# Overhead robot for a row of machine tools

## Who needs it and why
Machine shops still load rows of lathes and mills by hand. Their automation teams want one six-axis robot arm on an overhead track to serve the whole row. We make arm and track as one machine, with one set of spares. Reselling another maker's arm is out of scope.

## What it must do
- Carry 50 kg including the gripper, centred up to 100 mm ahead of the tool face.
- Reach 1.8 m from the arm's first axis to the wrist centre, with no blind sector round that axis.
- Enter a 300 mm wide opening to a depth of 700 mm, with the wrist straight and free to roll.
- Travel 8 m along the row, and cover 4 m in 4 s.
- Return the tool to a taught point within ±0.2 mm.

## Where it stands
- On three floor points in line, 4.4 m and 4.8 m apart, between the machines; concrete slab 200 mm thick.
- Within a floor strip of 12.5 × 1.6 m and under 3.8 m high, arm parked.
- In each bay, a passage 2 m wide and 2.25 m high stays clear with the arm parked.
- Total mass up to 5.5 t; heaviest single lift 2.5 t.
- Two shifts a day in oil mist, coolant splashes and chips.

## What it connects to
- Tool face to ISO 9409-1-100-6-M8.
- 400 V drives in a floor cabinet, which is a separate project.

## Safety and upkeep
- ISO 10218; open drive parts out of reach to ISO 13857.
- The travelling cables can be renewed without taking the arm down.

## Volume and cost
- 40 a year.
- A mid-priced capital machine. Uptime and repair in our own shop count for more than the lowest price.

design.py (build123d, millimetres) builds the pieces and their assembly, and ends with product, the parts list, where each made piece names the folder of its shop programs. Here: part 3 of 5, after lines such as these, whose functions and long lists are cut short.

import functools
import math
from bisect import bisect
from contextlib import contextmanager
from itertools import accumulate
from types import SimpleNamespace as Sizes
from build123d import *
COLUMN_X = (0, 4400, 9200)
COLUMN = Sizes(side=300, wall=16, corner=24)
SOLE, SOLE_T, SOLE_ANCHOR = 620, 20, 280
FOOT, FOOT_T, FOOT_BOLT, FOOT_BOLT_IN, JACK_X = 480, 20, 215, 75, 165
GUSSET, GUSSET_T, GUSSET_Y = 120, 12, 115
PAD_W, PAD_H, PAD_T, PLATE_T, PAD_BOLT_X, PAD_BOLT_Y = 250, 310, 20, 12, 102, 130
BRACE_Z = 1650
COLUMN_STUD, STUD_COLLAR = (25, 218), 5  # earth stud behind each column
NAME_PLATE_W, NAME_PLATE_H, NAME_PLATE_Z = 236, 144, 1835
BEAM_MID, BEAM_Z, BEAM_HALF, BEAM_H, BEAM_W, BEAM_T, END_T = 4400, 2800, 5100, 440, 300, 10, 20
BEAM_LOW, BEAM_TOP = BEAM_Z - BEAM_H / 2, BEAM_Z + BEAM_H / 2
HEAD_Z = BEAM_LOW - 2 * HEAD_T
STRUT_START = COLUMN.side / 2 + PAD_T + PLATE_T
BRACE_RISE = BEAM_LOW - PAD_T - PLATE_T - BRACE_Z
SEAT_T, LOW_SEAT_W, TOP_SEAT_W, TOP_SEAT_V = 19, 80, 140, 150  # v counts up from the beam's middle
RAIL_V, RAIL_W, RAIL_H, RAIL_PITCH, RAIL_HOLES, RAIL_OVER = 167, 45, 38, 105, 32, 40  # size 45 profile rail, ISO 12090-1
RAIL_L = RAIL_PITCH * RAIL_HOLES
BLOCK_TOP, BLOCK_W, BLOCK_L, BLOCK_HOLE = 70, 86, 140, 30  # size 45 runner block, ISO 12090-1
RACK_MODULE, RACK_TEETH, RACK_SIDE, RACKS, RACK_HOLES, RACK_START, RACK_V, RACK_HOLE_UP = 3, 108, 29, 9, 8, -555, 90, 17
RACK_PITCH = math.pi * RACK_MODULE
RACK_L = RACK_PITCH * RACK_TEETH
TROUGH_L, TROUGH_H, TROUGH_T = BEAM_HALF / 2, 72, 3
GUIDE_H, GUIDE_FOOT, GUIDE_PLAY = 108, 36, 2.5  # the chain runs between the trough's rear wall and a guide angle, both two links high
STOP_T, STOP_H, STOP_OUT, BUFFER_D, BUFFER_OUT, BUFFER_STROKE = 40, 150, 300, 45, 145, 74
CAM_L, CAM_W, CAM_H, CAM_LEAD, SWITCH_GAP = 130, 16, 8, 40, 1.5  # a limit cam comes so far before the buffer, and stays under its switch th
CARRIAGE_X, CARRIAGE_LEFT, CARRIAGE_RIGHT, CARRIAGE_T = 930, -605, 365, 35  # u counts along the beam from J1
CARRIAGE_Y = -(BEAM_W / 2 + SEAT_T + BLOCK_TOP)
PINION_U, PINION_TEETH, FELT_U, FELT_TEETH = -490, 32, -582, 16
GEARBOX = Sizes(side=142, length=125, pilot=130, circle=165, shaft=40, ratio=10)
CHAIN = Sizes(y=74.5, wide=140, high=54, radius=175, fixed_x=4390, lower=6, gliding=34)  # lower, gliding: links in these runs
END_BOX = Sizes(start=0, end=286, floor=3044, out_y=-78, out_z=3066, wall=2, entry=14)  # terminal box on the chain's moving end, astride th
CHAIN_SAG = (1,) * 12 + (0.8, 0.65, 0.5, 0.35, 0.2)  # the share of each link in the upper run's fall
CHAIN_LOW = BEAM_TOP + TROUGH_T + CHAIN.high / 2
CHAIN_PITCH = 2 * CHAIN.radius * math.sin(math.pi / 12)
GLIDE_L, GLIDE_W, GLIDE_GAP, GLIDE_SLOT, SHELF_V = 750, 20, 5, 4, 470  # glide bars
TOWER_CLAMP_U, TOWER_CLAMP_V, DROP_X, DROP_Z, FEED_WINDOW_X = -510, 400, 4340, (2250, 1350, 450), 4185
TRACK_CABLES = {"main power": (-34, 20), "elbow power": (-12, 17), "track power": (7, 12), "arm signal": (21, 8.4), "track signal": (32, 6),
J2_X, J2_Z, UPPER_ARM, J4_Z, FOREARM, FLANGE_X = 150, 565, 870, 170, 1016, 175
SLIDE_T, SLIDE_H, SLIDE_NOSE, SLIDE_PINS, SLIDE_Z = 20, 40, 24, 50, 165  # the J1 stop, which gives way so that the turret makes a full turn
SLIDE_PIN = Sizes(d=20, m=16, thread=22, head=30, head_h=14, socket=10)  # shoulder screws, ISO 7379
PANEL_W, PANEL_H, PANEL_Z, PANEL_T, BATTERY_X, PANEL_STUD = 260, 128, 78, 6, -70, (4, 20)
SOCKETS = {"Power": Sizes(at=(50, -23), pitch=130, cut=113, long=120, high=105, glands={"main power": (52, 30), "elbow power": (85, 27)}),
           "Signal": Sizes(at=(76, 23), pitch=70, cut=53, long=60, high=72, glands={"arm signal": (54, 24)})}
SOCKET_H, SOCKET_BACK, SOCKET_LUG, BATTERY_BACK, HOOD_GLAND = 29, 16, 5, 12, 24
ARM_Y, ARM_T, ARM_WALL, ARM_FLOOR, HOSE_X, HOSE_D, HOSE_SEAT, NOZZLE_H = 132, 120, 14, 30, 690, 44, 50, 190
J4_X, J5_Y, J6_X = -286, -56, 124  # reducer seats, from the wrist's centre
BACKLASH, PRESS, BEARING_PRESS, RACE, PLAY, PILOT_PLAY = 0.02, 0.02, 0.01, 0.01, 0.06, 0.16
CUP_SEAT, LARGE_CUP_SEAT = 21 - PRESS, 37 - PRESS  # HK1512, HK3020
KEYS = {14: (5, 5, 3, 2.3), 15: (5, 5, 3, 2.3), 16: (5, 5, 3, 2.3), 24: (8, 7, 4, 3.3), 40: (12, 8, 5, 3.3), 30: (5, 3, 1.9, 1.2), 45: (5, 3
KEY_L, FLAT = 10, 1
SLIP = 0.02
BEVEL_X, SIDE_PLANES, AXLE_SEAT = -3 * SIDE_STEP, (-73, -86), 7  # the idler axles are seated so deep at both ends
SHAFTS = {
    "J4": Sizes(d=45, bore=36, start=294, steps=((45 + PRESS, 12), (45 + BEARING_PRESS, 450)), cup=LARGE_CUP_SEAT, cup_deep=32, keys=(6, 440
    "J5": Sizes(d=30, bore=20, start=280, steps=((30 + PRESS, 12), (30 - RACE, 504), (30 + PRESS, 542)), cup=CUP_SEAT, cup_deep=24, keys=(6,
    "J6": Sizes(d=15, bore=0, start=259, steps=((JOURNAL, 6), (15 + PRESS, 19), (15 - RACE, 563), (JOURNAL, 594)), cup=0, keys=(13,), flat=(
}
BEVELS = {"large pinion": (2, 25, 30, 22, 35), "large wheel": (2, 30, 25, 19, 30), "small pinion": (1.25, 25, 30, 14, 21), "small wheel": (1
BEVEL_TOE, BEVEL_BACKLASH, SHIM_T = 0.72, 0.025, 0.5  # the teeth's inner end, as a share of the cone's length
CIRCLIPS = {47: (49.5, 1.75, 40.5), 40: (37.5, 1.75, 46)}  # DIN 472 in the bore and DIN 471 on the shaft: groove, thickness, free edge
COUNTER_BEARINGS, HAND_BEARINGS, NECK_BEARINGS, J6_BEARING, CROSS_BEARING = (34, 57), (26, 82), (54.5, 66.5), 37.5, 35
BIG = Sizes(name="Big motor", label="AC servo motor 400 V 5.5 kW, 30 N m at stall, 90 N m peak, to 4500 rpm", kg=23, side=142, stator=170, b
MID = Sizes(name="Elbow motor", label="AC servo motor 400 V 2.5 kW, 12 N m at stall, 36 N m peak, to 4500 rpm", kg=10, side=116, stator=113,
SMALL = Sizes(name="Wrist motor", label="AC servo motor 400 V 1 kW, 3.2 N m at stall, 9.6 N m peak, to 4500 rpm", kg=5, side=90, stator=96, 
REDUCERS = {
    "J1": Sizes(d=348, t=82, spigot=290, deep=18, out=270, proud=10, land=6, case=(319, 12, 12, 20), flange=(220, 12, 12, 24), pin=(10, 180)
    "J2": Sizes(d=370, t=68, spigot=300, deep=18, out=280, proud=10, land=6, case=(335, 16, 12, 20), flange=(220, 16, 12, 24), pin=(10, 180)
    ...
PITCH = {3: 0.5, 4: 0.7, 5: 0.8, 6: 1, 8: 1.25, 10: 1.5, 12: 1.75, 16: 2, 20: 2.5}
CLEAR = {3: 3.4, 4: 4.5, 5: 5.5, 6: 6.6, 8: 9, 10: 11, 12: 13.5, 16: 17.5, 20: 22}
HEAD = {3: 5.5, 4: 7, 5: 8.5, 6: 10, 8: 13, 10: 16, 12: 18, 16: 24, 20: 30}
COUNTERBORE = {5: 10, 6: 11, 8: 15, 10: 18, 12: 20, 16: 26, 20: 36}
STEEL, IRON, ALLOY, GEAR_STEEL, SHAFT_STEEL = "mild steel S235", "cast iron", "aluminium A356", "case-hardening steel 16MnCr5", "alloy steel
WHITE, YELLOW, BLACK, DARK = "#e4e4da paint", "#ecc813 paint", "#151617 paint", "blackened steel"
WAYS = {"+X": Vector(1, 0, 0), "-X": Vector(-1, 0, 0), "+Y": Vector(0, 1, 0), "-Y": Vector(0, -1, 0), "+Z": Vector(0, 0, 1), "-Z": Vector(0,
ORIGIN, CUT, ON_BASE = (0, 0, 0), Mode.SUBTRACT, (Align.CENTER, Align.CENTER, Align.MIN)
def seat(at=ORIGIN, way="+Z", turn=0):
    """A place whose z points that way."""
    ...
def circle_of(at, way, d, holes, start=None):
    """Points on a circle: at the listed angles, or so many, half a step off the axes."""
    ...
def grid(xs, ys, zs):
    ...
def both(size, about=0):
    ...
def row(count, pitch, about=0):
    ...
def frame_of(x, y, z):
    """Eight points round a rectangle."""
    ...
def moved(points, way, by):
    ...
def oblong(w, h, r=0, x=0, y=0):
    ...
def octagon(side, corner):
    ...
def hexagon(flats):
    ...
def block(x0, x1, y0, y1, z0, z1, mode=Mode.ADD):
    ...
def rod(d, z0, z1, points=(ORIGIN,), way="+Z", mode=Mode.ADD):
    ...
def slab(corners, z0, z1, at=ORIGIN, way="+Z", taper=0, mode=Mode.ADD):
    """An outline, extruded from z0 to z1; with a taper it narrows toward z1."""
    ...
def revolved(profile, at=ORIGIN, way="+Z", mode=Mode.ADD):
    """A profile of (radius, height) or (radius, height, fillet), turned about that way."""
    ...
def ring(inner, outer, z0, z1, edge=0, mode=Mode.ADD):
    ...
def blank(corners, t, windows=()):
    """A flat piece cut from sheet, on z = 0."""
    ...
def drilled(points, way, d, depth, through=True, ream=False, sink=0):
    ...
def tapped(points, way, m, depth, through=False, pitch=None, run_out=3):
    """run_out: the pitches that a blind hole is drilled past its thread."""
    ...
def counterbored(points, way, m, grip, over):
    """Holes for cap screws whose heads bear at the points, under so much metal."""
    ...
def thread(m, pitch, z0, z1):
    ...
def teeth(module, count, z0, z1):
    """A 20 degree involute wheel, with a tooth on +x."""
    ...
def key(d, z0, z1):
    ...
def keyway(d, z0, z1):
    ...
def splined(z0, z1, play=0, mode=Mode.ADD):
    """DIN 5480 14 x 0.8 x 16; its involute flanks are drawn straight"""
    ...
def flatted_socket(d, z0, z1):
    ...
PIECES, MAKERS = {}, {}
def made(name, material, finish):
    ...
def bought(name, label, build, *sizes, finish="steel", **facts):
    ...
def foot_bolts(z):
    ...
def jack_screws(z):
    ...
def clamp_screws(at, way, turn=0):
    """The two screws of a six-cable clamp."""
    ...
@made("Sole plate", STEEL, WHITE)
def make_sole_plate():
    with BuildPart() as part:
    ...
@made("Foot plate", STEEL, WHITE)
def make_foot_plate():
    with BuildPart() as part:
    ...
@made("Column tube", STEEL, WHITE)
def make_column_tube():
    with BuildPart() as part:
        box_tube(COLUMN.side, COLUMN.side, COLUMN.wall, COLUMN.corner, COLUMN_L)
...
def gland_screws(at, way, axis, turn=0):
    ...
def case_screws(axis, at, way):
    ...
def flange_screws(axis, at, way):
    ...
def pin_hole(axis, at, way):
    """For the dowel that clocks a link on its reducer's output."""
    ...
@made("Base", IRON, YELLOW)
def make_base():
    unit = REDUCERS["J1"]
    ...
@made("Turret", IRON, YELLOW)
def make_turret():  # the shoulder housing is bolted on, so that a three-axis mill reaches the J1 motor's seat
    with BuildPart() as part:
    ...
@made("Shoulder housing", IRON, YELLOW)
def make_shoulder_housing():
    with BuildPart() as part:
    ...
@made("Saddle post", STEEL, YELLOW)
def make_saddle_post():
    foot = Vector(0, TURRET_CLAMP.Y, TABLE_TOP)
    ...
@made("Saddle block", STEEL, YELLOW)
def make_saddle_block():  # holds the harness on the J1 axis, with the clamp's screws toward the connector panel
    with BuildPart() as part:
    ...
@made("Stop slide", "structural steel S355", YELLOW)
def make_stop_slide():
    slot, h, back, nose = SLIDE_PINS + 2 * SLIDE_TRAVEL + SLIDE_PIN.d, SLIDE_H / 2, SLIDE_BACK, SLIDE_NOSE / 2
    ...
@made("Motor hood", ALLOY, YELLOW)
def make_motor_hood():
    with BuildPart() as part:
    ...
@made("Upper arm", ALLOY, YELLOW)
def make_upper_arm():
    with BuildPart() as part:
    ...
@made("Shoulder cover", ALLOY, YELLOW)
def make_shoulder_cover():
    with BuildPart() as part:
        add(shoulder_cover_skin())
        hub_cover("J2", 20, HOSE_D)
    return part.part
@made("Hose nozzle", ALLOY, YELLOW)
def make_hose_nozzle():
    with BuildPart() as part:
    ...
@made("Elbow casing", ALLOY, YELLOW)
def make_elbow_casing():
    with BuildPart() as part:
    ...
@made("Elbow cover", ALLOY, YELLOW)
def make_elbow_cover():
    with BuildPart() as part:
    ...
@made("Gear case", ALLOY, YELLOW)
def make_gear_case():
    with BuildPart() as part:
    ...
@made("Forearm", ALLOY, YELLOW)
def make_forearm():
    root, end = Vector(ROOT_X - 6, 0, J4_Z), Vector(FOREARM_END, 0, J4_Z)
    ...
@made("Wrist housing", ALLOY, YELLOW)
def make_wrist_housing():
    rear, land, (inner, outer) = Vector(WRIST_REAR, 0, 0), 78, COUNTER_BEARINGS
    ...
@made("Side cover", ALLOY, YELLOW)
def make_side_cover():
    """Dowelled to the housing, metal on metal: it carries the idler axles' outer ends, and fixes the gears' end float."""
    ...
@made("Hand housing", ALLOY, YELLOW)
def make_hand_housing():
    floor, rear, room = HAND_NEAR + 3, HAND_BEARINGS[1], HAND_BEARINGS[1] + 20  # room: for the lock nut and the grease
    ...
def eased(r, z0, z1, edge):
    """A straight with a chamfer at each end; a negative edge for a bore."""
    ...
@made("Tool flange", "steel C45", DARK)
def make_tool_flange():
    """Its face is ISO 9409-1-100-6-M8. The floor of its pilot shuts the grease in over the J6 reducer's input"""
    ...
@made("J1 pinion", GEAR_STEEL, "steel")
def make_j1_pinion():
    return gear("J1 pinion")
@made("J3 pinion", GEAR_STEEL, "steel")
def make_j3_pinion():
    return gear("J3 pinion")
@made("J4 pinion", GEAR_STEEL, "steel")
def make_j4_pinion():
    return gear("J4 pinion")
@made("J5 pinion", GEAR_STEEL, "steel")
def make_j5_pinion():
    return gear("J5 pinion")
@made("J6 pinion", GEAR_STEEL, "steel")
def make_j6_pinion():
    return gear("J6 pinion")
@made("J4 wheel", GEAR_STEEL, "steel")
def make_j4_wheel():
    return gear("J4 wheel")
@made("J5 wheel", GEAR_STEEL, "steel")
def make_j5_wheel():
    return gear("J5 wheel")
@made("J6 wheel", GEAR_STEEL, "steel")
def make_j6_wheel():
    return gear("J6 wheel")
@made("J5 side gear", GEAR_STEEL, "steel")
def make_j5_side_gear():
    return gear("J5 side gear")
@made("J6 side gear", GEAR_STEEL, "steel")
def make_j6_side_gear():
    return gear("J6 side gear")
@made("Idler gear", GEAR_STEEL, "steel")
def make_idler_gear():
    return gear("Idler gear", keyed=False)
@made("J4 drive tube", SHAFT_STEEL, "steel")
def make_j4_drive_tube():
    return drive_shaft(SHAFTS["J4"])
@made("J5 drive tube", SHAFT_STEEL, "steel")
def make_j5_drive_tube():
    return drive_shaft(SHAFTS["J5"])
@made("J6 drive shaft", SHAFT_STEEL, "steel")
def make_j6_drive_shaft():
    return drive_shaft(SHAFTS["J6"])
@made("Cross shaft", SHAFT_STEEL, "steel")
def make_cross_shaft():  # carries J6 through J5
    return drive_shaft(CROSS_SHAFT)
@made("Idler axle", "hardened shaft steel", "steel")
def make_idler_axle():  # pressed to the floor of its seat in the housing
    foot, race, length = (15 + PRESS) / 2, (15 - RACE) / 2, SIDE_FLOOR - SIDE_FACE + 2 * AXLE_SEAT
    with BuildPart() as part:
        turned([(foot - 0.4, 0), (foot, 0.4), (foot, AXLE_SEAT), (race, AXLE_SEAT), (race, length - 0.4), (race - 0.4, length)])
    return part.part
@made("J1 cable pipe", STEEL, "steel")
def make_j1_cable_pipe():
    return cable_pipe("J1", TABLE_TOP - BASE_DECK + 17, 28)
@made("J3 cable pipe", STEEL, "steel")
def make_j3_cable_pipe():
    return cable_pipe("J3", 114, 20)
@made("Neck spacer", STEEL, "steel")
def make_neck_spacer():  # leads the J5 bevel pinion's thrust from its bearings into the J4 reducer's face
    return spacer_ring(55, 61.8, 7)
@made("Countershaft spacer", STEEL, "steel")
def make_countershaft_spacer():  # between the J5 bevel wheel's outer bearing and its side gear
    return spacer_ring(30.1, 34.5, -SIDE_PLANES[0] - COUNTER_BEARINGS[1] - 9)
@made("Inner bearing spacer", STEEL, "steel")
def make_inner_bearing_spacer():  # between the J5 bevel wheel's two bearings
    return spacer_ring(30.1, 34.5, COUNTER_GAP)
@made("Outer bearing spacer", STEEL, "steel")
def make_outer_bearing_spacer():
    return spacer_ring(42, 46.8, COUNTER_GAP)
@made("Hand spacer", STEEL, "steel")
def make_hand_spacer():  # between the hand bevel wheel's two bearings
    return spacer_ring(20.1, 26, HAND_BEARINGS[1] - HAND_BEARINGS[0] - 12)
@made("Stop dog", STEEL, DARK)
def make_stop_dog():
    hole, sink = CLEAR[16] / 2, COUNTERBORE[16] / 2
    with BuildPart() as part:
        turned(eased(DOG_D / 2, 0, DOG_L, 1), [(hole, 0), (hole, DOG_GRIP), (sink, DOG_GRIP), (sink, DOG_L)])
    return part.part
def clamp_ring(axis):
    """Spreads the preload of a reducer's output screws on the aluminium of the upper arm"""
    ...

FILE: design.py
@made("J2 clamp ring", "steel C45", DARK)
def make_j2_clamp_ring():
    return clamp_ring("J2")


@made("J3 clamp ring", "steel C45", DARK)
def make_j3_clamp_ring():
    return clamp_ring("J3")


BATTERY_SCREWS = grid(0, both(33), 0)


def socket_screws(socket):
    return grid(both(socket.pitch / 2), both(16), 0)


def panel_holes(z):
    return around(BATTERY_SCREWS, BATTERY_X, 0, z) + [p for s in SOCKETS.values() for p in around(socket_screws(s), *s.at, z)]


@made("Connector panel", STEEL, YELLOW)
def make_connector_panel():
    """Carries both sockets, the battery box, the earth stud and the encoder board, which come out with it."""
    with BuildPart() as part:
        blank(oblong(PANEL_W, PANEL_H, 6), PANEL_T, [oblong(36, 44, 3, BATTERY_X)] + [oblong(s.cut, 35, 3, *s.at) for s in SOCKETS.values()])
        drilled([(p.Y, p.Z - PANEL_Z, PANEL_T) for p in PANEL_SCREWS], "+Z", CLEAR[5], PANEL_T)
        for m, points in ((4, panel_holes(PANEL_T)), (3, around(ENCODER_BOARD.holes, *ENCODER_BOARD.at, PANEL_T)), (6, [(*PANEL_STUD, PANEL_T)])):
            tapped(points, "+Z", m, PANEL_T, through=True)
    return part.part


# ================================================================ Bought pieces
def cap_screw(m, length):
    with BuildPart() as part:
        revolved([(0, -length), (m / 2, -length), (m / 2, 0), (HEAD[m] / 2, 0), (HEAD[m] / 2, 0.9 * m), (0.44 * HEAD[m], m), (0, m)])
        slab(hexagon(0.82 * m), 0.45 * m, m, mode=CUT)
    return part.part


def sunk_screw(length):
    with BuildPart() as part:
        revolved([(0, -length), (3, -length), (3, -3.72), (6.72, 0), (0, 0)])
        slab(hexagon(4), -2.6, 0, mode=CUT)
    return part.part


def set_screw(m, length):
    point = 0.4 * m
    with BuildPart() as part:
        revolved([(0, -length), (point, -length), (m / 2, m / 2 - point - length), (m / 2, 0), (0, 0)])
        slab(hexagon(m / 2), -0.4 * m, 0, mode=CUT)
    return part.part


def nut(m, flats, height, pitch=None):
    with BuildPart() as part:
        slab(hexagon(flats), 0, height)
        tapped([(0, 0, height)], "+Z", m, height, through=True, pitch=pitch)
    return part.part


def round_part(profile):
    with BuildPart() as part:
        revolved(profile)
    return part.part


def diamond_pin(d, length, land, over):
    """A round shank; the upper half is relieved to two lands, which lie toward +y and -y."""
    r, head, half, lead = (d + over) / 2, (d - PLAY) / 2, length / 2, d / 10
    waist = 0.375 * d
    point = math.sqrt(head ** 2 - (land / 2) ** 2) * waist / (waist - land / 2)
    with BuildPart() as part:
        revolved([(0, half), (head, half), (head, length - lead), (head - lead, length), (0, length)])
        slab([(waist, 0), (0, point), (-waist, 0), (0, -point)], half, length, mode=Mode.INTERSECT)
        revolved([(0, 0), (r - lead, 0), (r, lead), (r, half), (0, half)])
    return part.part


def plain_ring(inner, outer, z0, z1):
    return round_part([(inner / 2, z0), (outer / 2, z0), (outer / 2, z1), (inner / 2, z1)])


def torus(bore, cord):
    with BuildPart() as part:
        Torus((bore + cord) / 2, cord / 2)
    return part.part


def anchor(m, grip):
    """Stud, washer and nut; the nine diameters that are bonded into the slab are left off"""
    with BuildPart() as part:
        rod(m, -grip, 2.4 * m)
        rod(1.9 * m, 0, 3)
        slab(hexagon(1.5 * m), 3, 3 + 0.9 * m)
    return part.part


def lip_seal(axis):
    """Its lip is drawn free, smaller than the pipe."""
    d, (outer, width) = PIPE_D[axis], PIPE_SEALS[axis]
    a, b = d / 2, outer / 2 + 0.1
    profile = [(a + 1.5, 0), (b, 0), (b, width), (b - 2, width), (b - 2, 2), (a + 3, 2), (a + 2, width - 1), (a + 0.7, width - 1), (a - 0.3, width - 2)]
    return bought(f"{axis} pipe seal", f"radial lip seal DIN 3760 A {d} x {outer} x {width}", round_part, profile, finish="black rubber", material="rubber NBR")


def circlip(size):
    groove, t, edge = CIRCLIPS[size]
    with BuildPart() as part:
        ring(*sorted((edge, groove)), 0, t)
        block(0, size, *both(size / 8), 0, t, CUT)
    return part.part


def shim(bore, outer):
    return bought(f"Shim {bore}", f"shim ring {bore} x {outer}, chosen from 0.3 to 0.7 to set the bevel gears' mesh", plain_ring, bore + 0.1, outer, -SHIM_T, 0, material="spring steel")


def shaft_nut():
    with BuildPart() as part:
        revolved([(0, 0), (13, 0), (16, 2), (16, 6), (0, 6)])
        with PolarLocations(16, 4):
            Box(4, 4, 6, align=ON_BASE, mode=CUT)
        tapped([(0, 0, 6)], "+Z", 20, 6, through=True, pitch=1)
    return part.part


def o_ring(seat_d):
    return bought(f"O-ring {seat_d - 4}", f"ORING {seat_d - 4}x2.5", torus, seat_d - 4, 2.5, finish="black rubber", material="rubber NBR")


def ball_bearing(number, bore, outer, width, parting, seals=""):
    """In the thin bearings, the balls are a bead on the inner ring"""
    standard = number in (6001, 6004, 6204)
    label, bead = (f"BEARING {number}", 0) if standard else (f"deep-groove ball bearing {number}{seals}, {bore} x {outer} x {width}", (outer - parting) / 4)
    for name, d, r, half in (("inner", bore, parting / 2, width / 4), ("outer", outer + BEARING_PRESS, parting / 2 + 0.05, width / 4 + 0.05)):
        race = [(r, width / 2 + half), (r + bead, width / 2 + half), (r + bead, width / 2 - half), (r, width / 2 - half)] * bool(bead)
        bought(f"Bearing {number} {name}", label, round_part, [(d / 2, 0), (d / 2, width), (r, width), *race, (r, 0)], material="bearing steel 100Cr6")


RAIL_SECTION = [(22.5, 0), (22.5, 12), (15, 18), (15, 23), (22.5, 29), (22.5, 33), (17, RAIL_H)]


def rail(over):
    with BuildPart() as part:
        slab(RAIL_SECTION + [(-y, z) for y, z in RAIL_SECTION[::-1]], -RAIL_L / 2, RAIL_L / 2 + over, way="+X")
        counterbored(grid(row(RAIL_HOLES, RAIL_PITCH), 0, 21), "+Z", 12, 21, RAIL_H - 21)
    return part.part


def runner_block():
    way = [(y + 0.05, z + 0.05 * (z > 30)) for y, z in RAIL_SECTION]
    with BuildPart() as part:
        block(*both(49), *both(BLOCK_W / 2), 9.5, BLOCK_TOP)
        block(*both(BLOCK_L / 2), *both(BLOCK_W / 2 - 2), 10.5, BLOCK_TOP - 8)  # end caps with wipers
        rod(8, -7, 4, [(BLOCK_FITTING.X, 0, BLOCK_FITTING.Z)], "+X")  # elbow for the oil hose
        rod(7, 0, -BLOCK_FITTING.Y, [BLOCK_FITTING], "+Y")
        slab(way + [(-y, z) for y, z in way[::-1]], *both(BLOCK_L), way="+X", mode=CUT)
        tapped(grid(both(BLOCK_HOLE), both(BLOCK_HOLE), BLOCK_TOP), "+Z", 10, 17)
    return part.part


def rack():
    """Along x from 0, its pitch line on y = 0, teeth toward -y, half a gap at each end."""
    m, flank = RACK_MODULE, math.tan(math.radians(20))
    tooth = [(side * (RACK_PITCH / 4 + y * flank), y) for side, y in ((-1, 1.25 * m), (-1, -m), (1, -m), (1, 1.25 * m))]
    edge = [((k + 0.5) * RACK_PITCH + x, y) for k in range(RACK_TEETH) for x, y in tooth]
    with BuildPart() as part:
        slab([(0, 1.25 * m), *edge, (RACK_L, 1.25 * m), (RACK_L, RACK_SIDE - m), (0, RACK_SIDE - m)], 0, RACK_SIDE)
        counterbored(grid(row(RACK_HOLES, RACK_L / RACK_HOLES, RACK_L / 2), RACK_HOLE_UP, 20), "+Z", 8, 20, RACK_SIDE - 20)
        drilled(grid(RACK_PINS, RACK_HOLE_UP, RACK_SIDE), "+Z", 8, RACK_SIDE)
    return part.part


def rack_pinion(count, bore, keyed):
    with BuildPart() as part:
        teeth(RACK_MODULE, count, 0, 28)
        rod(bore, 0, 28, mode=CUT)
        if keyed:
            keyway(bore, 0, 28)
    return part.part


def felt_axle():
    """Screwed into the back of the carriage; oil comes through it from the front."""
    with BuildPart() as part:
        thread(10, PITCH[10], 0, CARRIAGE_T)
        revolved([(0, -69.5), (6, -69.5), (6, -39), (10, -39), (10, 0), (4.5, 0), (4.5, CARRIAGE_T + 10), (0, CARRIAGE_T + 10)])
    return part.part

def buffer():
    """The bracket's inner face is z = 0; a lock nut on each side of the bracket sets how far it stands out."""
    front = BUFFER_OUT - 101
    with BuildPart() as part:
        thread(BUFFER_D, 1.5, front - 145, front)
        revolved([(0, front), (7, front), (7, BUFFER_OUT - 20), (17.5, BUFFER_OUT - 20), (17.5, BUFFER_OUT, 4), (0, BUFFER_OUT)])
    return part.part


def proximity_switch():
    """Screwed in to its gap over the cam, and locked by its nut."""
    with BuildPart() as part:
        thread(12, 1, CARRIAGE_Y + BEAM_W / 2 + CAM_H + SWITCH_GAP - CARRIAGE_T, 0)
        rod(10.5, 0, 14)
        slab(hexagon(17), 0, 4)
    return part.part


def shoulder_screw():
    """Its shoulder stands on z = 0."""
    s = SLIDE_PIN
    r, under, top = s.d / 2 - 0.02, SLIDE_T + 0.25, SLIDE_T + s.head_h
    with BuildPart() as part:
        thread(s.m, PITCH[s.m], -s.thread, 0)
        revolved([(0, 0), (r, 0), (r, under), (s.head / 2, under), (s.head / 2, top), (0, top)])
        slab(hexagon(s.socket), top - s.head_h / 2, top, mode=CUT)
    return part.part


def earth_stud():
    """Screwed into bare thread; a ring terminal lies between its collar and its nut."""
    with BuildPart() as part:
        thread(6, PITCH[6], -6, 0)
        rod(6, 0, 14)
        for z0, z1 in ((0, STUD_COLLAR), (STUD_COLLAR + 1.5, STUD_COLLAR + 6.5)):
            slab(hexagon(10), z0, z1)
    return part.part


def grease_plug():
    """Its taper isn't drawn"""
    with BuildPart() as part:
        thread(10, 1, -8, 0)
        slab(hexagon(5), -4, 0, mode=CUT)
    return part.part


def cable_gland():
    with BuildPart() as part:
        thread(12, 1.5, -8, 0)
        slab(hexagon(15), 0, 4)
        revolved([(0, 4), (8, 4), (8, 20, 4), (0, 20)])
        rod(TRACK_CABLES["switches"][1], -8, 20, mode=CUT)
    return part.part


def spacer(high):
    with BuildPart() as part:
        slab(hexagon(5.5), 0, high)
        thread(3, PITCH[3], -6, 0)
        tapped([(0, 0, high)], "+Z", 3, 6)
    return part.part


def oil_pump():
    with BuildPart() as part:
        slab(oblong(86, 56, 5), 0, 6)
        slab(oblong(58, 84, 8, y=-46), -30, 58, way="+Y")
        rod(12, 28, 38, [(0, 0, 30)], "-Y")
        drilled(moved(PUMP_SCREWS, "+Z", 6), "+Z", CLEAR[6], 6)
    return part.part


def manifold():
    with BuildPart() as part:
        slab(oblong(24, 92, 3), 0, 20)
        rod(10, 20, 30, grid(0, both(14), 0))
        drilled(moved(MANIFOLD_SCREWS, "+Z", 20), "+Z", CLEAR[6], 20)
    return part.part


def distributor():
    """Its inlet lies in its foot, on the origin."""
    with BuildPart() as part:
        slab(oblong(112, 20, 3, 34), 0, 20)
        rod(8, -18, 18, grid(OUTLETS_X, 0, HOSE_Z), "+Y")
        drilled(moved(DISTRIBUTOR_SCREWS, "+Z", 20), "+Z", CLEAR[6], 20)
    return part.part


def hose_clip():
    with BuildPart() as part:
        slab([(-5, 0), (CLIP_EAR + 5, 0), (CLIP_EAR + 5, 4), (5, 4), (5, HOSE_Z + 5, 4), (-5, HOSE_Z + 5, 4)], -5, 5, way="+X")
        rod(4, -5, 5, [(0, 0, HOSE_Z)], "+X", CUT)
        drilled([(0, CLIP_EAR, 4)], "+Z", CLEAR[4], 4)
    return part.part


def cable_clamp():
    """Holds the six track cables side by side, along x."""
    h = CHAIN.high / 2
    with BuildPart() as part:
        slab(oblong(24, 124, 3), 0, h + 15)
        for y, d in TRACK_CABLES.values():
            rod(d, -12, 12, [(0, y, h)], "+X", CUT)
        drilled(clamp_screws((0, 0, h + 15), "+Z"), "+Z", CLEAR[6], h + 15)
    return part.part


BUNDLE = {"Main": 21, "Elbow": 15.6}  # the arm harness before and after its branch to the turret motors
SADDLE_H = 15


def saddle(d):
    with BuildPart() as part:
        slab(oblong(20, 54, 4), 0, 2 * SADDLE_H)
        rod(d, -10, 10, [(0, 0, SADDLE_H)], "+X", CUT)
        drilled(saddle_screws((0, 0, 2 * SADDLE_H), "+Z"), "+Z", CLEAR[6], 2 * SADDLE_H)
    return part.part


def flange_gland(axis, d):
    with BuildPart() as part:
        slab(oblong(34, PIPE_D[axis] + 32, 12), 0, 6)
        rod(32, 6, 12)
        rod(d, 0, 12, mode=CUT)
        drilled(gland_screws((0, 0, 6), "+Z", axis), "+Z", CLEAR[5], 6)
    return part.part


HOSE_R, HOSE_TOP = (UPPER_ARM - HOSE_X) / 2, ARM_T + NOZZLE_H + 5


def elbow_hose():
    """In the upper arm's frame: from its outer face round into the nozzle on J3. Its corrugations, in which the grommets' ribs catch, are left off"""
    with BuildPart() as part:
        with BuildLine(Plane.XZ) as path:
            Line((HOSE_X, ARM_T - 10), (HOSE_X, HOSE_TOP))
            ThreePointArc((HOSE_X, HOSE_TOP), (HOSE_X + HOSE_R, HOSE_TOP + HOSE_R), (UPPER_ARM, HOSE_TOP))
            Line((UPPER_ARM, HOSE_TOP), (UPPER_ARM, HOSE_TOP - 20))
        with BuildSketch(Plane((HOSE_X, 0, ARM_T - 10))):
            Circle(HOSE_D / 2)
            Circle(HOSE_D / 2 - 4, mode=CUT)
        sweep(path=path.line)
    return part.part


def stop_pad():
    with BuildPart() as part:
        revolved([(0, 0), (37.5, 0), (35, 50, 8), (0, 50)])
        thread(10, PITCH[10], -12, 0)
    return part.part


def panel_socket(s):
    """Its locking levers are left off"""
    with BuildPart() as part:
        slab(oblong(s.pitch + 10, 43, 4), 0, SOCKET_LUG)
        slab(oblong(s.long, 43, 5), SOCKET_LUG, SOCKET_H)
        slab(oblong(s.cut - 2, 33, 3), -SOCKET_BACK, 0)
        slab(oblong(s.cut - 2, 33, 3), 14, SOCKET_H, mode=CUT)
        drilled(moved(socket_screws(s), "+Z", SOCKET_LUG), "+Z", CLEAR[4], SOCKET_LUG)
    return part.part


def plug_hood(s):
    """The cables leave toward +x."""
    with BuildPart() as part:
        slab(oblong(s.cut - 2, 33, 3), 15, SOCKET_H)
        slab(oblong(s.long, 43, 6), SOCKET_H, s.high)
        for z, d in s.glands.values():
            rod(d, 0, s.long / 2 + HOOD_GLAND, [(0, 0, z)], "+X")
    return part.part


def battery_box():
    with BuildPart() as part:
        slab(oblong(52, 78, 4), 0, SOCKET_LUG)
        slab(oblong(46, 54, 6), SOCKET_LUG, 50)
        slab(oblong(34, 42, 3), -BATTERY_BACK, 0)
        drilled(moved(BATTERY_SCREWS, "+Z", SOCKET_LUG), "+Z", CLEAR[4], SOCKET_LUG)
    return part.part


def chain_pins():
    """From the fixed end along the lower run, round the bend, down onto the glide bars and along them."""
    fall = (2 * CHAIN.radius - CHAIN.high) / sum(CHAIN_SAG) / CHAIN_PITCH
    headings = [0] * CHAIN.lower + list(range(15, 180, 30)) + [180 + math.degrees(math.asin(share * fall)) for share in CHAIN_SAG] + [180] * CHAIN.gliding
    return list(accumulate(circle_of(ORIGIN, "-Y", 2 * CHAIN_PITCH, headings), initial=Vector(CHAIN.fixed_x, CHAIN.y, CHAIN_LOW))), headings


def energy_chain():
    """In the hall's frame. The last eight links also bend backward, and so reach down to the low moving end at the far end of the travel."""
    h, w, x, (pins, headings) = CHAIN.high / 2, CHAIN.wide / 2, CHAIN.fixed_x, chain_pins()
    outer, inner, z = chain_link(0), chain_link(4), CHAIN_LOW - h
    with BuildPart() as part:
        block(x - 43, x - 2, *both(w - 1, CHAIN.y), z, z + 4)
        for y in both(w - 3, CHAIN.y):
            block(x - 40, x - 4, *both(3.5, y), z + 2, z + h + 12)
        drilled(chain_screws(x, z + 4), "+Z", CLEAR[6], 4)
        add([Pos(pin) * Rot(0, -heading, 0) * (inner if k % 2 else outer) for k, (pin, heading) in enumerate(zip(pins, headings))], clean=False)
    return part.part


def chain_end():
    """In the hall's frame: the terminal box with its tow arm. The chain's cables come in behind the guide and the carriage's leads go out in front of it,
    each through a frame that grips jackets and screens; between them only single cores turn round"""
    x, over, tower, last, b = CARRIAGE_X + TOW_U, BEAM_Z + TOW_V, CARRIAGE_Y - CARRIAGE_T, chain_pins()[0][-1], END_BOX
    front, (lane, rear), sole, bridge = 8 - BEAM_W / 2, both(CHAIN.wide / 2, CHAIN.y), last.Z - 24, BEAM_TOP + TROUGH_T + GUIDE_H + 3
    guide, low = lane - 10, b.floor - 8
    shape = lambda t: [(front + t, b.floor + t), (guide - t, b.floor + t), (guide - t, bridge + t), (lane + t, bridge + t), (lane + t, sole + t), (rear - t, sole + t),
                       (rear - t, bridge + 30 - t), (guide, bridge + 18 - t), (front + t, b.floor + 46 - t)]
    with BuildPart() as part:
        slab(shape(0), b.start, b.end, way="+X")
        slab(shape(b.wall), b.start + b.wall, b.end - 2 * b.wall, way="+X", mode=CUT)
        block(b.start + 10, b.end - 40, *both(34, CHAIN.y), sole + 1, sole + 50)  # double-deck terminals on their rail
        block(b.end, last.X - 26, lane, rear, *both(20, last.Z))
        block(b.end, b.end + b.entry, *both(56, b.out_y), *both(16, b.out_z))
        block(b.end - 1, x + 50, front, front + 8, low, low + 52)
        slab([(front + 8, low), (front + 8, over + 8, 10), (tower + 12, over + 8), (tower + 12, over + 58), (tower, over + 58), (tower, over), (front, over, 2), (front, low)], *both(50, x), way="+X")
        tapped([(CARRIAGE_X + p.X, tower, BEAM_Z + p.Y) for p in TOW_SCREWS], "-Y", 6, 12, through=True)
    return part.part


def glide_bar():
    """Fixed at its middle; slots and gaps let it grow, and its ends are ramped."""
    half, h = (GLIDE_L - GLIDE_GAP) / 2, CHAIN.high
    with BuildPart() as part:
        slab([(-half, 0), (half, 0), (half, h - 2), (half - 12, h), (12 - half, h), (-half, h - 2)], *both(GLIDE_W / 2), way="-Y")
        for p in GLIDE_HOLES:
            for d, z in ((CLEAR[6], 0), (COUNTERBORE[6], 18)):
                slab(oblong(d + GLIDE_SLOT * bool(p.X), d, d / 2, p.X), z, h, mode=CUT)
    return part.part


def chain_link(less):
    h, w = CHAIN.high / 2 - less / 2, CHAIN.wide / 2 - less
    with BuildPart() as part:
        for side in (-1, 1):
            slab(oblong(CHAIN_PITCH + 2 * h - 8, 2 * h, h - 4, CHAIN_PITCH / 2), side * (w - 5), side * w, way="+Y")
            block(*both(10, CHAIN_PITCH / 2), *both(w - 2), *both(2, side * (CHAIN.high / 2 - 5)))
    return part.part


# ---------------------------------------------------------------- Servo motors
def motor_sockets(m):
    """Mouths of the power and the encoder socket, and the way out of them."""
    if m.sockets:
        return grid(m.side / 2 + 12, both(m.spread), m.sockets), "+X"
    return grid(14, both(m.spread), m.stator + m.brake + m.cap + 6), "+Z"


def motor_section(m, less=0):
    """The corners are cut back to let the screws by."""
    return octagon(m.side - less, m.side - math.sqrt(2) * (m.circle - HEAD[m.m] - 2) / 2)


def motor_housing(m):
    with BuildPart() as part:
        slab(octagon(m.side, 0.06 * m.side), 0, m.lug)
        slab(motor_section(m), m.lug, m.stator)
        ring(0, m.pilot - 2 * PLAY, -6, 1, 0.5)
        ring(m.pilot - 4, m.pilot, -4.7, -1.3, mode=CUT)
        rod(m.side - 12, 16, m.stator - 14, mode=CUT)
        rod(2 * m.shaft + 12, 2, m.stator - 2, mode=CUT)
        rod(m.shaft + 6.5, -6, m.stator, mode=CUT)
        drilled(circle_of((0, 0, m.lug), "+Z", m.circle, 4), "+Z", CLEAR[m.m], m.lug)
        if m.sockets:
            rod(24, -13, 0, *motor_sockets(m))
    return part.part


def motor_rotor(m):
    with BuildPart() as part:
        rod(m.shaft - SLIP, -m.reach, -6)
        key(m.shaft, 1 - m.reach, -8)
        rod(m.shaft + 6, -6, m.stator + m.brake)
        rod(0.52 * m.side, 18, m.stator - 16)  # magnets
        rod(0.6 * m.side, *both(3, m.stator + m.brake / 2))  # brake disc
        rod(8, m.stator, m.stator + m.brake + 10)
        rod(m.cap_d / 2, *both(1, m.stator + m.brake + 9))  # code disc
    return part.part


def motor_brake(m):
    with BuildPart() as part:
        slab(motor_section(m, 2), m.stator, m.stator + m.brake)
        rod(m.shaft + 8, m.stator, m.stator + m.brake, mode=CUT)
        rod(0.6 * m.side + 2, *both(3.3, m.stator + m.brake / 2), mode=CUT)
    return part.part


def motor_encoder(m):
    z, r = m.stator + m.brake, m.cap_d / 2
    with BuildPart() as part:
        revolved([(r - 6, z), (r, z), (r - 3, z + m.cap, m.cap / 4), (0, z + m.cap), (0, z + 13), (r - 6, z + 13)])
        if not m.sockets:
            rod(18, -8, 0, *motor_sockets(m))
    return part.part


def list_motor(m):
    label = f"{m.label}, with 24 V spring brake and absolute encoder"
    for name, share, finish, *build in (
        ("housing", 0.22, BLACK, motor_housing, m), ("stator", 0.38, "copper", plain_ring, 0.52 * m.side + 2, m.side - 12, 18, m.stator - 16),
        ("rotor", 0.22, "steel", motor_rotor, m), ("bearing", 0.01, "steel", plain_ring, m.shaft + 6 + PLAY, 2 * m.shaft + 12, 0, 12),
        ("brake", 0.14, BLACK, motor_brake, m), ("encoder", 0.02, "black plastic", motor_encoder, m), *[("red encoder", 0.02, "#b3202a plastic", motor_encoder, m)] * (m is BIG),
    ):
        bought(f"{m.name} {name}", label, *build, finish=finish, grams=round(1000 * m.kg * share))


# ---------------------------------------------------------------- Reducers
def rooms(u):
    """Width and height of a main bearing, the room of the discs between the two, and the circle and size of the crankshafts."""
    width, height = round(0.2 * (u.t + u.deep)), round(u.out / 28)
    inner, outer = u.sleeve / 2 + 4, u.out / 2 - height
    return Sizes(width=width, journal=2 * outer, z0=width - u.deep, z1=u.t - u.land - width, circle=inner + outer - height, crank=round((outer - inner) * 0.4), pin=height)


def reducer_case(axis):
    u = REDUCERS[axis]
    r, m = rooms(u), u.case[2]
    with BuildPart() as part:
        ring(u.out + 0.6, u.d, 0, u.t, 1)
        ring(u.out + 0.6, u.spigot - PILOT_PLAY, -u.deep, 1, 0.5)
        ring(u.spigot - 4, u.spigot, -4.7, -1.3, mode=CUT)
        rod(r.pin, r.z0 + 0.5, r.z1 - 0.5, circle_of(ORIGIN, "+Z", u.out + 0.6, 24))  # ring pins
        counterbored(case_screws(axis, (0, 0, case_grip(u)), "+Z"), "+Z", m, case_grip(u), u.t - case_grip(u))
        rod(1, u.t - 12, u.t, circle_of(ORIGIN, "+Z", u.d, [u.mark]), mode=CUT)  # zero line
    return part.part


def case_grip(u):
    """What leaves a screw of a stock length."""
    return (u.t - u.case[2] + u.case[3]) // 5 * 5 - u.case[3]


def reducer_output(axis):
    u = REDUCERS[axis]
    r, face = rooms(u), u.t + u.proud
    with BuildPart() as part:
        ring(u.sleeve + PLAY, r.journal, r.z1, u.t)
        ring(u.sleeve + PLAY, u.out - PILOT_PLAY, u.t - u.land + 0.2, face, 0.5)
        ring(u.out - 4, u.out, u.t - 3, u.t - 0.5, mode=CUT)
        tapped(flange_screws(axis, (0, 0, face), "+Z"), "+Z", *u.flange[2:])
        pin_hole(axis, (0, 0, face), "+Z")
    return part.part


def reducer_carrier(axis):
    u = REDUCERS[axis]
    r = rooms(u)
    with BuildPart() as part:
        ring(u.sleeve + PLAY, r.journal, 0.5 - u.deep, r.z0)
        rod(r.crank + 2, r.z0, r.z1, circle_of(ORIGIN, "+Z", r.circle, 3))
    return part.part


def reducer_disc(axis):
    """The lobes are drawn clear of the ring pins, and fewer than the ratio needs"""
    u = REDUCERS[axis]
    r, lobes = rooms(u), 23
    rim = [(u.out / 2 - r.pin * (0.55 + 0.2 * (1 - math.cos(k * math.pi / 2)))) * Vector(math.cos(a := k * math.pi / 2 / lobes), math.sin(a)) for k in range(1, 4 * lobes + 2)]
    t = (r.z1 - r.z0) / 2 - 1
    with BuildPart() as part:
        slab(Face(Wire([Edge.make_three_point_arc(*rim[k:k + 3]) for k in range(0, 4 * lobes, 2)])), 0, t)
        rod(u.sleeve + 7, 0, t, mode=CUT)
        rod(r.crank + 4, 0, t, circle_of(ORIGIN, "+Z", r.circle, 3), mode=CUT)
        rod(r.crank, 0, t, circle_of(ORIGIN, "+Z", r.circle, 3, 0), mode=CUT)
    return part.part


def reducer_input(axis):
    u = REDUCERS[axis]
    r, rear = rooms(u), {"J4": -10, "J5": SIDE_PLANES[0] - 12 - J5_Y}.get(axis, -u.deep - (u.gear[2] + 2 if u.gear else 0))
    with BuildPart() as part:
        rod(u.sleeve, rear, u.t + u.proud - 2)
        rod(u.sleeve + 5, r.z0 + 0.1, r.z1 - 0.1)  # sun gear
        if u.gear:
            teeth(*u.gear[:2], rear, rear + u.gear[2])
        if axis == "J5":
            rod(u.sleeve + PRESS, rear, rear + 12)
            key(u.sleeve, rear, rear + 12)
        if u.bore:
            rod(u.bore, rear, u.t + u.proud, mode=CUT)
        if axis == "J2":
            rod(BIG.shaft + SLIP, rear, rear + 26, mode=CUT)
            keyway(BIG.shaft, rear, rear + 26)
        elif axis == "J4":
            rod(SHAFTS["J4"].d + PLAY / 2, rear, rear + 25, mode=CUT)
            keyway(SHAFTS["J4"].d, rear, rear + 25)
        elif axis == "J6":
            splined(rear, rear + 25, PLAY / 2, CUT)
    return part.part


def list_reducer(axis):
    u = REDUCERS[axis]
    r, label = rooms(u), f"{'hollow ' * bool(u.bore)}cycloidal reducer {u.ratio}:1, {u.torque} N m, {u.d} mm, with main bearings"
    for name, share, finish, *build in (
        ("case", 0.32, BLACK, reducer_case, axis), ("output", 0.22, "steel", reducer_output, axis), ("carrier", 0, "steel", reducer_carrier, axis), ("input", 0, "steel", reducer_input, axis),
        ("disc", 0.08, "steel", reducer_disc, axis), ("crank", 0, DARK, plain_ring, 0, r.crank, r.z0, r.z1),
        ("main bearing", 0, "chrome", plain_ring, r.journal + PLAY, u.out + 0.6, 0, r.width),
    ):
        bought(f"{axis} reducer {name}", label, *build, finish=finish, **{"grams": round(1000 * u.kg * share)} if share else {"material": "bearing steel 100Cr6"})
    bought(f"{axis} reducer lip seal", label, plain_ring, u.out - 4, u.out + 0.5, u.t - 3, u.t - 0.5, finish="black rubber", material="rubber NBR")


PINION_Z = -CARRIAGE_T - 40  # the track pinion's near face, from the gearbox's flange


def gearbox_housing():
    g = GEARBOX
    with BuildPart() as part:
        slab(octagon(g.side, 9), 0, 15)
        rod(g.side - 6, 15, g.length - 22)
        slab(octagon(g.side, 9), g.length - 22, g.length)
        ring(0, g.pilot - PLAY, -15, 1, 1)
        rod(50 + PLAY, -15, g.length, mode=CUT)
        rod(112, 20, 70, mode=CUT)  # ring gear
        rod(BIG.pilot, g.length - 7, g.length, mode=CUT)
        drilled(circle_of((0, 0, 15), "+Z", g.circle, 4), "+Z", CLEAR[10], 15)
        tapped(circle_of((0, 0, g.length), "+Z", BIG.circle, 4), "+Z", BIG.m, 22, through=True)
    return part.part


def gearbox_output():
    with BuildPart() as part:
        rod(GEARBOX.shaft + 2 * PRESS, PINION_Z - 28, PINION_Z)
        key(GEARBOX.shaft, PINION_Z - 27, PINION_Z - 1)
        rod(50, PINION_Z, 21)
        rod(106, 20.1, 36)
        rod(49, 37, 62, circle_of(ORIGIN, "+Z", 62, 3))  # planets, drawn as one with their carrier
        rod(14, 36, 37, circle_of(ORIGIN, "+Z", 62, 3))
    return part.part


def gearbox_input():
    top = GEARBOX.length - 8
    with BuildPart() as part:
        revolved([(0, 37), (6, 37), (6, 62.2), (28, 62.2), (28, 69.9), (25, 69.9), (25, top), (0, top)])
        rod(BIG.shaft + SLIP, top - 43, top, mode=CUT)
        keyway(BIG.shaft, top - 43, top)
    return part.part


def bevel_gear(kind, *steps):
    """Apex at the origin, a tooth on +x; steps: each diameter behind the teeth, with the place where it ends. The spiral teeth are drawn straight"""
    module, count, mate, front, back = BEVELS[kind]
    cone, angle = math.atan2(count, mate), math.radians(20)
    heel, out = Vector(count, 0, mate) * module / 2, Vector(math.cos(cone), 0, -math.sin(cone))
    pitch = heel.X / math.cos(cone)  # of the spur wheel that the back cone unrolls into
    involute = lambda r: math.tan(a := math.acos(min(1, pitch * math.cos(angle) / r))) - a

    def flank(side, share):
        radii = [pitch + h * module for h in (-0.9, 0, 1)]
        halves = [(math.pi * module / 4 - BEVEL_BACKLASH / 2) / pitch + involute(pitch) - involute(r) for r in radii]
        points = [heel + out * (r * math.cos(a) - pitch) + Vector(0, side * r * math.sin(a)) for r, a in zip(radii, halves)]
        return [p * share for p in (points[0] - out * 0.6 * module, *points)]

    def tooth_section(share):
        a, b = flank(-1, share), flank(1, share)
        return Wire([Edge.make_line(*a[:2]), Edge.make_three_point_arc(*a[1:]), Edge.make_line(a[3], b[3]), Edge.make_three_point_arc(*b[:0:-1]), Edge.make_line(b[1], b[0]), Edge.make_line(b[0], a[0])])

    tooth = Solid.make_loft([tooth_section(BEVEL_TOE), tooth_section(1)], ruled=True)
    inner, outer = ((heel - out * 1.25 * module) * share for share in (BEVEL_TOE - 0.005, 1.005))
    behind = [(d / 2, z) for (d, to), start in zip(steps, (back, *(to for _, to in steps))) for z in (start, to)]
    revolved([(0, front), (inner.X - 1, front), (inner.X, inner.Z), (outer.X, outer.Z), (outer.X, back), *behind, (0, steps[-1][1])])
    add([Rot(0, 0, 360 * k / count) * tooth for k in range(count)])


def stub_key_seat(d, z):
    width, _, deep, _ = KEYS[d]
    slab(oblong(width, KEY_L, width / 2, 0, z + 6), d / 2 - deep, d, way="+X", mode=CUT)


def j5_bevel_pinion():
    """The J6 shaft's bearing lies in it, between a shoulder and the end of the J5 tube."""
    clip, (groove, t, _) = NECK_BEARINGS[1] + 12, CIRCLIPS[40]
    with BuildPart() as part:
        bevel_gear("large pinion", (46, NECK_BEARINGS[0] - SHIM_T), (40 + BEARING_PRESS, clip), (groove, clip + t + 0.1), (40, clip + 5))
        rod(24, 0, J6_BEARING, mode=CUT)
        rod(28, J6_BEARING, J6_BEARING + 8, mode=CUT)
        flatted_socket(SHAFTS["J5"].d, J6_BEARING + 8, clip + 5)
    return part.part


def j5_bevel_wheel():
    gear = -SIDE_PLANES[0]
    with BuildPart() as part:
        bevel_gear("large wheel", (35, COUNTER_BEARINGS[0] - SHIM_T), (30 + BEARING_PRESS, gear), (30 + PRESS, gear + 12))
        rod(CUP_SEAT, 0, gear + 12, mode=CUT)
        stub_key_seat(30, gear)
    return part.part


def small_bevel_pinion(bore, bearing):
    with BuildPart() as part:
        bevel_gear("small pinion", (22, bearing - 2), (17, bearing - SHIM_T))
        flatted_socket(bore, 0, bearing)
    return part.part


def neck_bevel_wheel():
    gear = -SIDE_PLANES[1]
    with BuildPart() as part:
        bevel_gear("small wheel", (15 - RACE, gear), (15 + PRESS, gear + 12))
        stub_key_seat(15, gear)
    return part.part


def hand_bevel_wheel():
    nut, spline = HAND_BEARINGS[1] + 14, J6_X - REDUCERS["J6"].deep
    with BuildPart() as part:
        bevel_gear("small wheel", (26, HAND_BEARINGS[0] - SHIM_T), (20 + BEARING_PRESS, nut - 2), (12, spline))
        thread(20, 1, nut - 2, nut + 8)
        rod(16, nut + 8, spline - 1)
        splined(spline - 1, spline + 23)
    return part.part


def shaft_key(d):
    width, height, _, _ = KEYS[d]
    with BuildPart() as part:
        slab(oblong(KEY_L, width, width / 2), 0, height)
    return part.part


def list_bevels():
    """A gear cutter makes each pair to these sizes and laps it, as the shop has no bevel gear generator."""
    for pair, size, pinion, wheel in (
        ("J5", "large", (j5_bevel_pinion,), j5_bevel_wheel), ("Neck", "small", (small_bevel_pinion, 12, J6_BEARING), neck_bevel_wheel), ("Hand", "small", (small_bevel_pinion, 15, CROSS_BEARING), hand_bevel_wheel),
    ):
        label = "{} spiral bevel pair, module {}, {} and {} teeth, case-hardened and lapped".format(pair, *BEVELS[f"{size} pinion"][:3])
        bought(f"{pair} bevel pinion", label, *pinion, material=GEAR_STEEL)
        bought(f"{pair} bevel wheel", label, wheel, material=GEAR_STEEL)


GUIDE, CLAMP_PLASTIC = "size 45 profile rail, hardened and ground", dict(finish="black plastic", material="PA6")
bought("Column anchor", "chemical anchor M16 x 200 with nut and washer", anchor, 16, SOLE_T, finish="zinc steel", material=STEEL)
bought("Jack nut", "ISO4032 M16", nut, 16, 24, 14.8, finish=DARK)
bought("Foot washer", "ISO7089 M16", plain_ring, 17, 30, 0, 3, finish=DARK)
bought("Earth stud", "earth stud M6 with toothed collar and nut", earth_stud, finish="brass", material="brass C360")
bought("Gib screw", "ISO10642 M6x20", sunk_screw, 20, finish=DARK)
bought("Dowel", "ISO2338 16x40", round_part, [(0, 0), *eased(8, 0, 40, 1.6), (0, 40)])
for d in DOWELS:
    bought(f"Dowel {d}", f"ISO2338 {d}x{DOWELS[d]}", round_part, [(0, 0), *eased(d / 2, 0, DOWELS[d], d / 10), (0, DOWELS[d])])
for d, (length, land, over) in DIAMOND_PINS.items():
    bought(f"Diamond pin {d}", f"diamond locating pin {d} x {length}, hardened and ground, with press-fit shank s6", diamond_pin, d, length, land, over, material="bearing steel 100Cr6")
bought("Middle rail", f"{GUIDE}, {RAIL_L} long", rail, 0, finish="#70757c paint", material="bearing steel 100Cr6")
bought("End rail", f"{GUIDE}, {RAIL_L + RAIL_OVER} long", rail, RAIL_OVER, finish="#70757c paint", material="bearing steel 100Cr6")
bought("Runner block", "size 45 linear guide ball runner block, preloaded, with wipers", runner_block, grams=2750)
RACK_SET = f"rack set module 3, hardened and ground: racks 29 x 29, {PINION_TEETH}-tooth pinion, felt oiling pinion"
bought("Rack", RACK_SET, rack, finish=DARK, material="steel C45")
bought("Track pinion", RACK_SET, rack_pinion, PINION_TEETH, GEARBOX.shaft, True, material=GEAR_STEEL)
bought("Felt pinion", RACK_SET, rack_pinion, FELT_TEETH, 12.2, False, finish="felt", grams=25)
bought("Felt pinion axle", RACK_SET, felt_axle, material=STEEL)
bought("Buffer", f"hydraulic safety buffer M{BUFFER_D} x 1.5, {BUFFER_STROKE} mm stroke, 2040 J", buffer, finish=DARK, grams=1600)
bought("Buffer nut", f"lock nut M{BUFFER_D} x 1.5", nut, BUFFER_D, 60, 10, 1.5, finish=DARK, grams=120)
bought("Proximity switch", "inductive proximity switch M8, 24 V PNP, normally closed, 3 mm, with lead, in a mounting tube M12 x 1", proximity_switch, finish="chrome", grams=60)
bought("Grease plug", "taper screw plug DIN 906 M10 x 1", grease_plug, finish=DARK, material=STEEL)
bought("Box gland", "cable gland M12 x 1.5", cable_gland, **CLAMP_PLASTIC)
bought("Oil pump", "spring-driven lubricator, 0.5 l", oil_pump, finish="black plastic", grams=700)
bought("Oil tank", "spring-driven lubricator, 0.5 l", round_part, [(0, 0), (42, 0, 5), (42, 92), (44, 92), (44, 104, 4), (0, 104)], finish="#cfc84a plastic", grams=550)
bought("Oil manifold", "oil manifold with metering valve, and a sealed outlet in its foot", manifold, finish="aluminium", grams=130)
bought("Oil distributor", "six-way oil distributor with metering valves, and a sealed inlet in its foot", distributor, finish="aluminium", grams=160)
bought("Hose clip", "screw-on hose clip 4 mm", hose_clip, **CLAMP_PLASTIC)
bought("Cable clamp", "split strain-relief clamp for six cables", cable_clamp, finish="aluminium", grams=260)
bought("Main saddle", f"split cable clamp {BUNDLE['Main']} mm", saddle, BUNDLE["Main"], **CLAMP_PLASTIC)
bought("Elbow saddle", f"split cable clamp {BUNDLE['Elbow']} mm", saddle, BUNDLE["Elbow"], **CLAMP_PLASTIC)
bought("Shoulder screw", f"shoulder screw {SLIDE_PIN.d} x {SLIDE_T}, M{SLIDE_PIN.m}, to ISO 7379", shoulder_screw, finish=DARK, material=SHAFT_STEEL)
bought("J3 gland", f"split flange cable clamp {BUNDLE['Elbow']} mm", flange_gland, "J3", BUNDLE["Elbow"], **CLAMP_PLASTIC)
bought("Shoulder grommet", "open grommet 44 mm", round_part, [(18, -6), (22, -6), (22, 0), (28, 0), (28, 4, 2), (18, 4, 2)], finish="black rubber", material="rubber NBR")
bought("Hose grommet", f"ribbed conduit grommet {HOSE_D} in {HOSE_SEAT}", round_part, [(21.7, -10), (25.3, -10), (25.3, 0), (28, 0), (28, 3, 1), (21.7, 3), (21.7, -3), (21, -4), (21.7, -5)], finish="black rubber", material="rubber NBR")
bought("Cable insert", "slit rubber strain-relief insert 44 mm", plain_ring, BUNDLE["Elbow"], HOSE_D + 0.4, 0, 8, finish="black rubber", material="rubber NBR")
bought("Elbow hose", "PA12 cable conduit NW 36, cut to length", elbow_hose, finish="#2a2c30 plastic", material="PA12", grams=130)
bought("Elbow bumper", "rubber fender 75 x 50 with M10 stud", stop_pad, finish="black rubber", grams=330)
# The power frame takes six modules: three of 2 x 70 A for J1 and J2, one of 4 x 40 A for J3, and two of 12 x 10 A for the wrist and the brakes. Each bears its motor's peak current.
for name, insert, grams in (("Power", "size 24B, 6 crimp contacts of 70 A, 4 of 40 A, 24 of 10 A, and earth contacts on the frame", 520), ("Signal", "size 6B, 24 crimp contacts of 10 A", 170)):
    bought(f"{name} socket", f"heavy-duty panel socket with locking levers, {insert}", panel_socket, SOCKETS[name], finish="grey paint", grams=grams)
    bought(f"{name} plug", f"heavy-duty hood with side entry, {insert}", plug_hood, SOCKETS[name], finish=BLACK, grams=grams)
bought("Battery box", "panel battery box with four AA cells, 6 V, with leads", battery_box, finish="black plastic", grams=170)
CHAIN_LABEL = f"gliding energy chain 120 x 40 inside, R{CHAIN.radius}, ready-wired, with fixed end, terminal box and tow arm"
bought("Energy chain", CHAIN_LABEL, energy_chain, finish="black plastic", material="PA6-GF30")
bought("Chain moving end", CHAIN_LABEL, chain_end, finish=BLACK, material=STEEL)
bought("Glide bar", f"polyethylene glide bar {GLIDE_W} x {CHAIN.high} for energy chains", glide_bar, finish="black plastic", material="HDPE")
bought("Needle cup", "drawn-cup needle bearing HK1512", plain_ring, 15.02, 21, 0, 12, material="bearing steel 100Cr6", grams=11)  # the bore is that under the needles, once pressed in
bought("Large needle cup", "drawn-cup needle bearing HK3020-2RS, sealed", plain_ring, 30.03, 37, 0, 20, material="bearing steel 100Cr6", grams=39)
bought("Thrust washer", "bronze thrust washer 15 x 34 x 0.9", plain_ring, 15.1, 34, 0, 0.9, finish="bronze", material="phosphor bronze")
bought("Large thrust washer", "bronze thrust washer 30 x 47 x 1.8", plain_ring, 30.1, 47, 0, 1.8, finish="bronze", material="phosphor bronze")
for size, norm in ((47, 472), (40, 471)):
    bought(f"Circlip {size}", f"circlip DIN {norm} {size} x {CIRCLIPS[size][1]}", circlip, size, finish=DARK, material="spring steel", flexible=True)
bought("Shaft key", f"parallel key DIN 6885-1 A 5 x 5 x {KEY_L}", shaft_key, 15, material="steel C45")
bought("Tube key", f"parallel key DIN 6885-3 A 5 x 3 x {KEY_L}", shaft_key, 30, material="steel C45")
bought("Shaft nut", "self-locking slotted nut M20 x 1", shaft_nut, finish=DARK, material="steel C45")
bought("End washer", "large washer DIN 9021, 5.3 x 15 x 1.2", plain_ring, 5.3, 15, 0, 1.2, finish=DARK, material=STEEL)
bought("Neck cap", "sealing end cap 65 x 8, rubber on a steel shell", round_part, [(0, -2), (29, -2), (29, -8), (32.5 + 2 * PRESS, -8), (32.5 + 2 * PRESS, 0), (0, 0)], finish="black plastic", grams=35)
for name, build, grams, finish in (("housing", gearbox_housing, 8500, BLACK), ("output", gearbox_output, 4200, "steel"), ("input", gearbox_input, 800, "steel")):
    bought(f"Track gearbox {name}", f"low-backlash planetary gearbox {GEARBOX.ratio}:1, 450 N m", build, finish=finish, grams=grams)
for sizes in ((6001, 12, 28, 8, 17.1), (6901, 12, 24, 6, 16), (6004, 20, 42, 12, 27), (6204, 20, 47, 14, 28.5), (6906, 30, 47, 9, 35.5), (6908, 40, 62, 12, 47)):
    ball_bearing(*sizes)
ball_bearing(6909, 45, 68, 12, 52, "-2RS")  # its seals keep the gear case's grease out of the hollow forearm
for motor in (BIG, MID, SMALL):
    list_motor(motor)
for axis in REDUCERS:
    list_reducer(axis)
list_bevels()


# ================================================================ Putting it together: every copy gets its place, its body and its step of the order
PLACES, BODIES, JOINS, JOINTS, COUPLES, STOPS, BENCHES, MOTORS = {}, {"frame": []}, [], [], [], [], [[]], {}


def numbers(vector):
    return [round(v, 5) + 0 for v in vector]

def screw(m, length):
    """Class 12.9; on rails, racks, stops, carriage and arm they go in with thread locker."""
    piece = f"Screw M{m}x{length}"
    return piece if piece in PIECES else bought(piece, f"ISO4762 M{m}x{length}", cap_screw, m, length, finish=DARK)


class Link:
    """A body, and a frame to place its pieces in."""

    def __init__(self, body, frame=Location()):
        self.body, self.frame = body, frame

    def at(self, place):
        return Link(self.body, self.frame * place)

    def point(self, at):
        return numbers((self.frame * Pos(Vector(at))).position)

    def points(self, *points):
        return [self.point(p) for p in points]

    def way(self, way):
        return numbers((self.frame * Pos(WAYS[way] if isinstance(way, str) else Vector(way))).position - self.frame.position)

    def copy(self, piece, place=Location()):
        PLACES.setdefault(piece, []).append(self.frame * place)
        name = f"{piece}-{len(PLACES[piece])}"
        BODIES.setdefault(self.body, []).append(name)
        return name

    def step(self, names, way="+Z", travel=100, then=None):
        """then: the way on, where the first move doesn't lead outside."""
        way_in = {"path": [numbers(Vector(self.way(w)) * far) for w, far in ((way, travel), (then, 400))]} if then else {"from": self.way(way), "travel": travel}
        BENCHES[-1].append({"put": names, **way_in} if BENCHES[-1] else {"put": names})
        return names

    def put(self, piece, places=Location(), way="+Z", travel=100, then=None, **joins):
        """One step; joins: weld=[copies], press=[copies] and so on."""
        names = self.step([self.copy(piece, p) for p in (places if isinstance(places, list) else [places])], way, travel, then)
        JOINS.extend([name, other, how] for how, others in joins.items() for other in others for name in names)
        return names

    def screws(self, m, length, points, way="+Z", then=None):
        return self.put(screw(m, length), [seat(p, way) for p in points], way, length + 2, then)

    def all_round(self, piece, points, way="+Z", across="X", travel=76):
        """Fasteners that stand round a tube come from two sides."""
        for side in "-+":
            self.put(piece, [seat(p, way) for p in points if (p.dot(WAYS["+" + across]) > -1) == (side == "+")], way, travel, side + across)

    @contextmanager
    def bench(self, name, way="+Z", travel=200):
        """What is put inside is built aside, and comes in as one."""
        BENCHES.append([])
        yield
        steps = BENCHES.pop()
        first = not BENCHES[-1]
        BENCHES[-1] += [{"group": name, "steps": steps}, {"put": ["@" + name]} if first else {"put": ["@" + name], "from": self.way(way), "travel": travel}]

    def hinge(self, name, body, at, way, frame=Location(), **facts):
        JOINTS.append({"name": name, "type": "hinge", "on": self.body, "moves": body, "at": self.point(at), "axis": self.way(way), **facts})
        return Link(body, self.frame * frame)

    def spinner(self, name, at=ORIGIN, way="+Z"):
        """A body that turns all round on this one, and shares its frame."""
        return self.hinge(name, name, at, way)


def couple(follows, drive, ratio, mine, theirs, **facts):
    COUPLES.append({"follows": follows, "drive": drive, "ratio": ratio, "between": [mine, theirs], **facts})


def stops(joint, ends, mine, theirs):
    STOPS.extend({"joint": joint, "at": at, "between": [mine, other]} for at, other in zip(ends, theirs))


def meshed(turn, count, other_count, toward):
    """How far to turn a gear that lies in that direction from a gear turned so far."""
    return toward + 180 - (0.5 - (toward - turn) * count / 360) % 1 * 360 / other_count


def facing(at, x, z):
    return Location(Plane(Vector(at), x_dir=WAYS.get(x, x), z_dir=WAYS.get(z, z)))


# ---------------------------------------------------------------- Frame
HALL = Link("frame")
BRACES = ((0,), (180, 0), (180,))  # the ways in which each column's braces lean out
DROP_CLAMPS = [facing((DROP_X, COLUMN.side / 2 + PAD_T, z), "-Z", "+Y") for z in DROP_Z]


def braces():
    """A frame for each brace, with x pointing out from its column."""
    return [HALL.at(Pos(x, 0, 0) * Rot(0, 0, turn)) for x, turns in zip(COLUMN_X, BRACES) for turn in turns]


def stand_columns():
    HALL.put("Sole plate", [Pos(x, 0, 0) for x in COLUMN_X])
    HALL.put("Column anchor", [Pos(x, 0, 0) * Pos(p) for x in COLUMN_X for p in frame_of(SOLE_ANCHOR, SOLE_ANCHOR, SOLE_T)])
    half, top = COLUMN.side / 2, SOLE_T + FOOT_T
    for k, x in enumerate(COLUMN_X):
        column = HALL.at(Pos(x, 0, 0))
        with column.bench(f"column {k + 1}"):
            foot = column.put("Foot plate", Pos(0, 0, SOLE_T))
            tube = column.put("Column tube", facing((0, 0, top), "+Z", "+X"), weld=foot)
            head = column.put("Head plate", Pos(0, 0, HEAD_Z), weld=tube)
            for turn in (0, 180):
                column.at(Rot(0, 0, turn)).put("Gusset", [seat((half, y + GUSSET_T / 2, HEAD_Z), "-Y") for y in both(GUSSET_Y)], "+X", 200, weld=tube + head)
            for turn in BRACES[k]:
                column.at(Rot(0, 0, turn)).put("Weld pad", seat((half, 0, BRACE_Z), "+X"), "+X", weld=tube)
            if x == BEAM_MID:
                HALL.put("Clamp pad", [place * Pos(0, 0, -PAD_T) for place in DROP_CLAMPS], "+Y", weld=tube)
        column.all_round("Jack nut", jack_screws(top))
        column.all_round(screw(16, 50), jack_screws(SOLE_T + 50))
        column.all_round("Foot washer", foot_bolts(top), travel=90)
        column.all_round(screw(16, 40), foot_bolts(top + 3), travel=90)
        column.put("Earth stud", Pos(*COLUMN_STUD, top), travel=70, then="+Y")
        column.put("Name plate", seat((0, -half, NAME_PLATE_Z), "-Y"), "-Y", glue=tube)


BEAM = HALL.at(Pos(BEAM_MID, 0, 0))
BEAM_FACE = BEAM.at(seat((0, -BEAM_W / 2, BEAM_Z), "-Y"))
RAIL_SEAT = BEAM_FACE.at(Pos(0, 0, SEAT_T))
BRACE_TOP = facing((STRUT_START + BRACE_RISE, 0, BEAM_LOW), "-Y", "-Z")
FIXED_CLAMP = seat((BEAM_MID + FIXED_CLAMP_X, CHAIN.y, BEAM_TOP + TROUGH_T), turn=180)
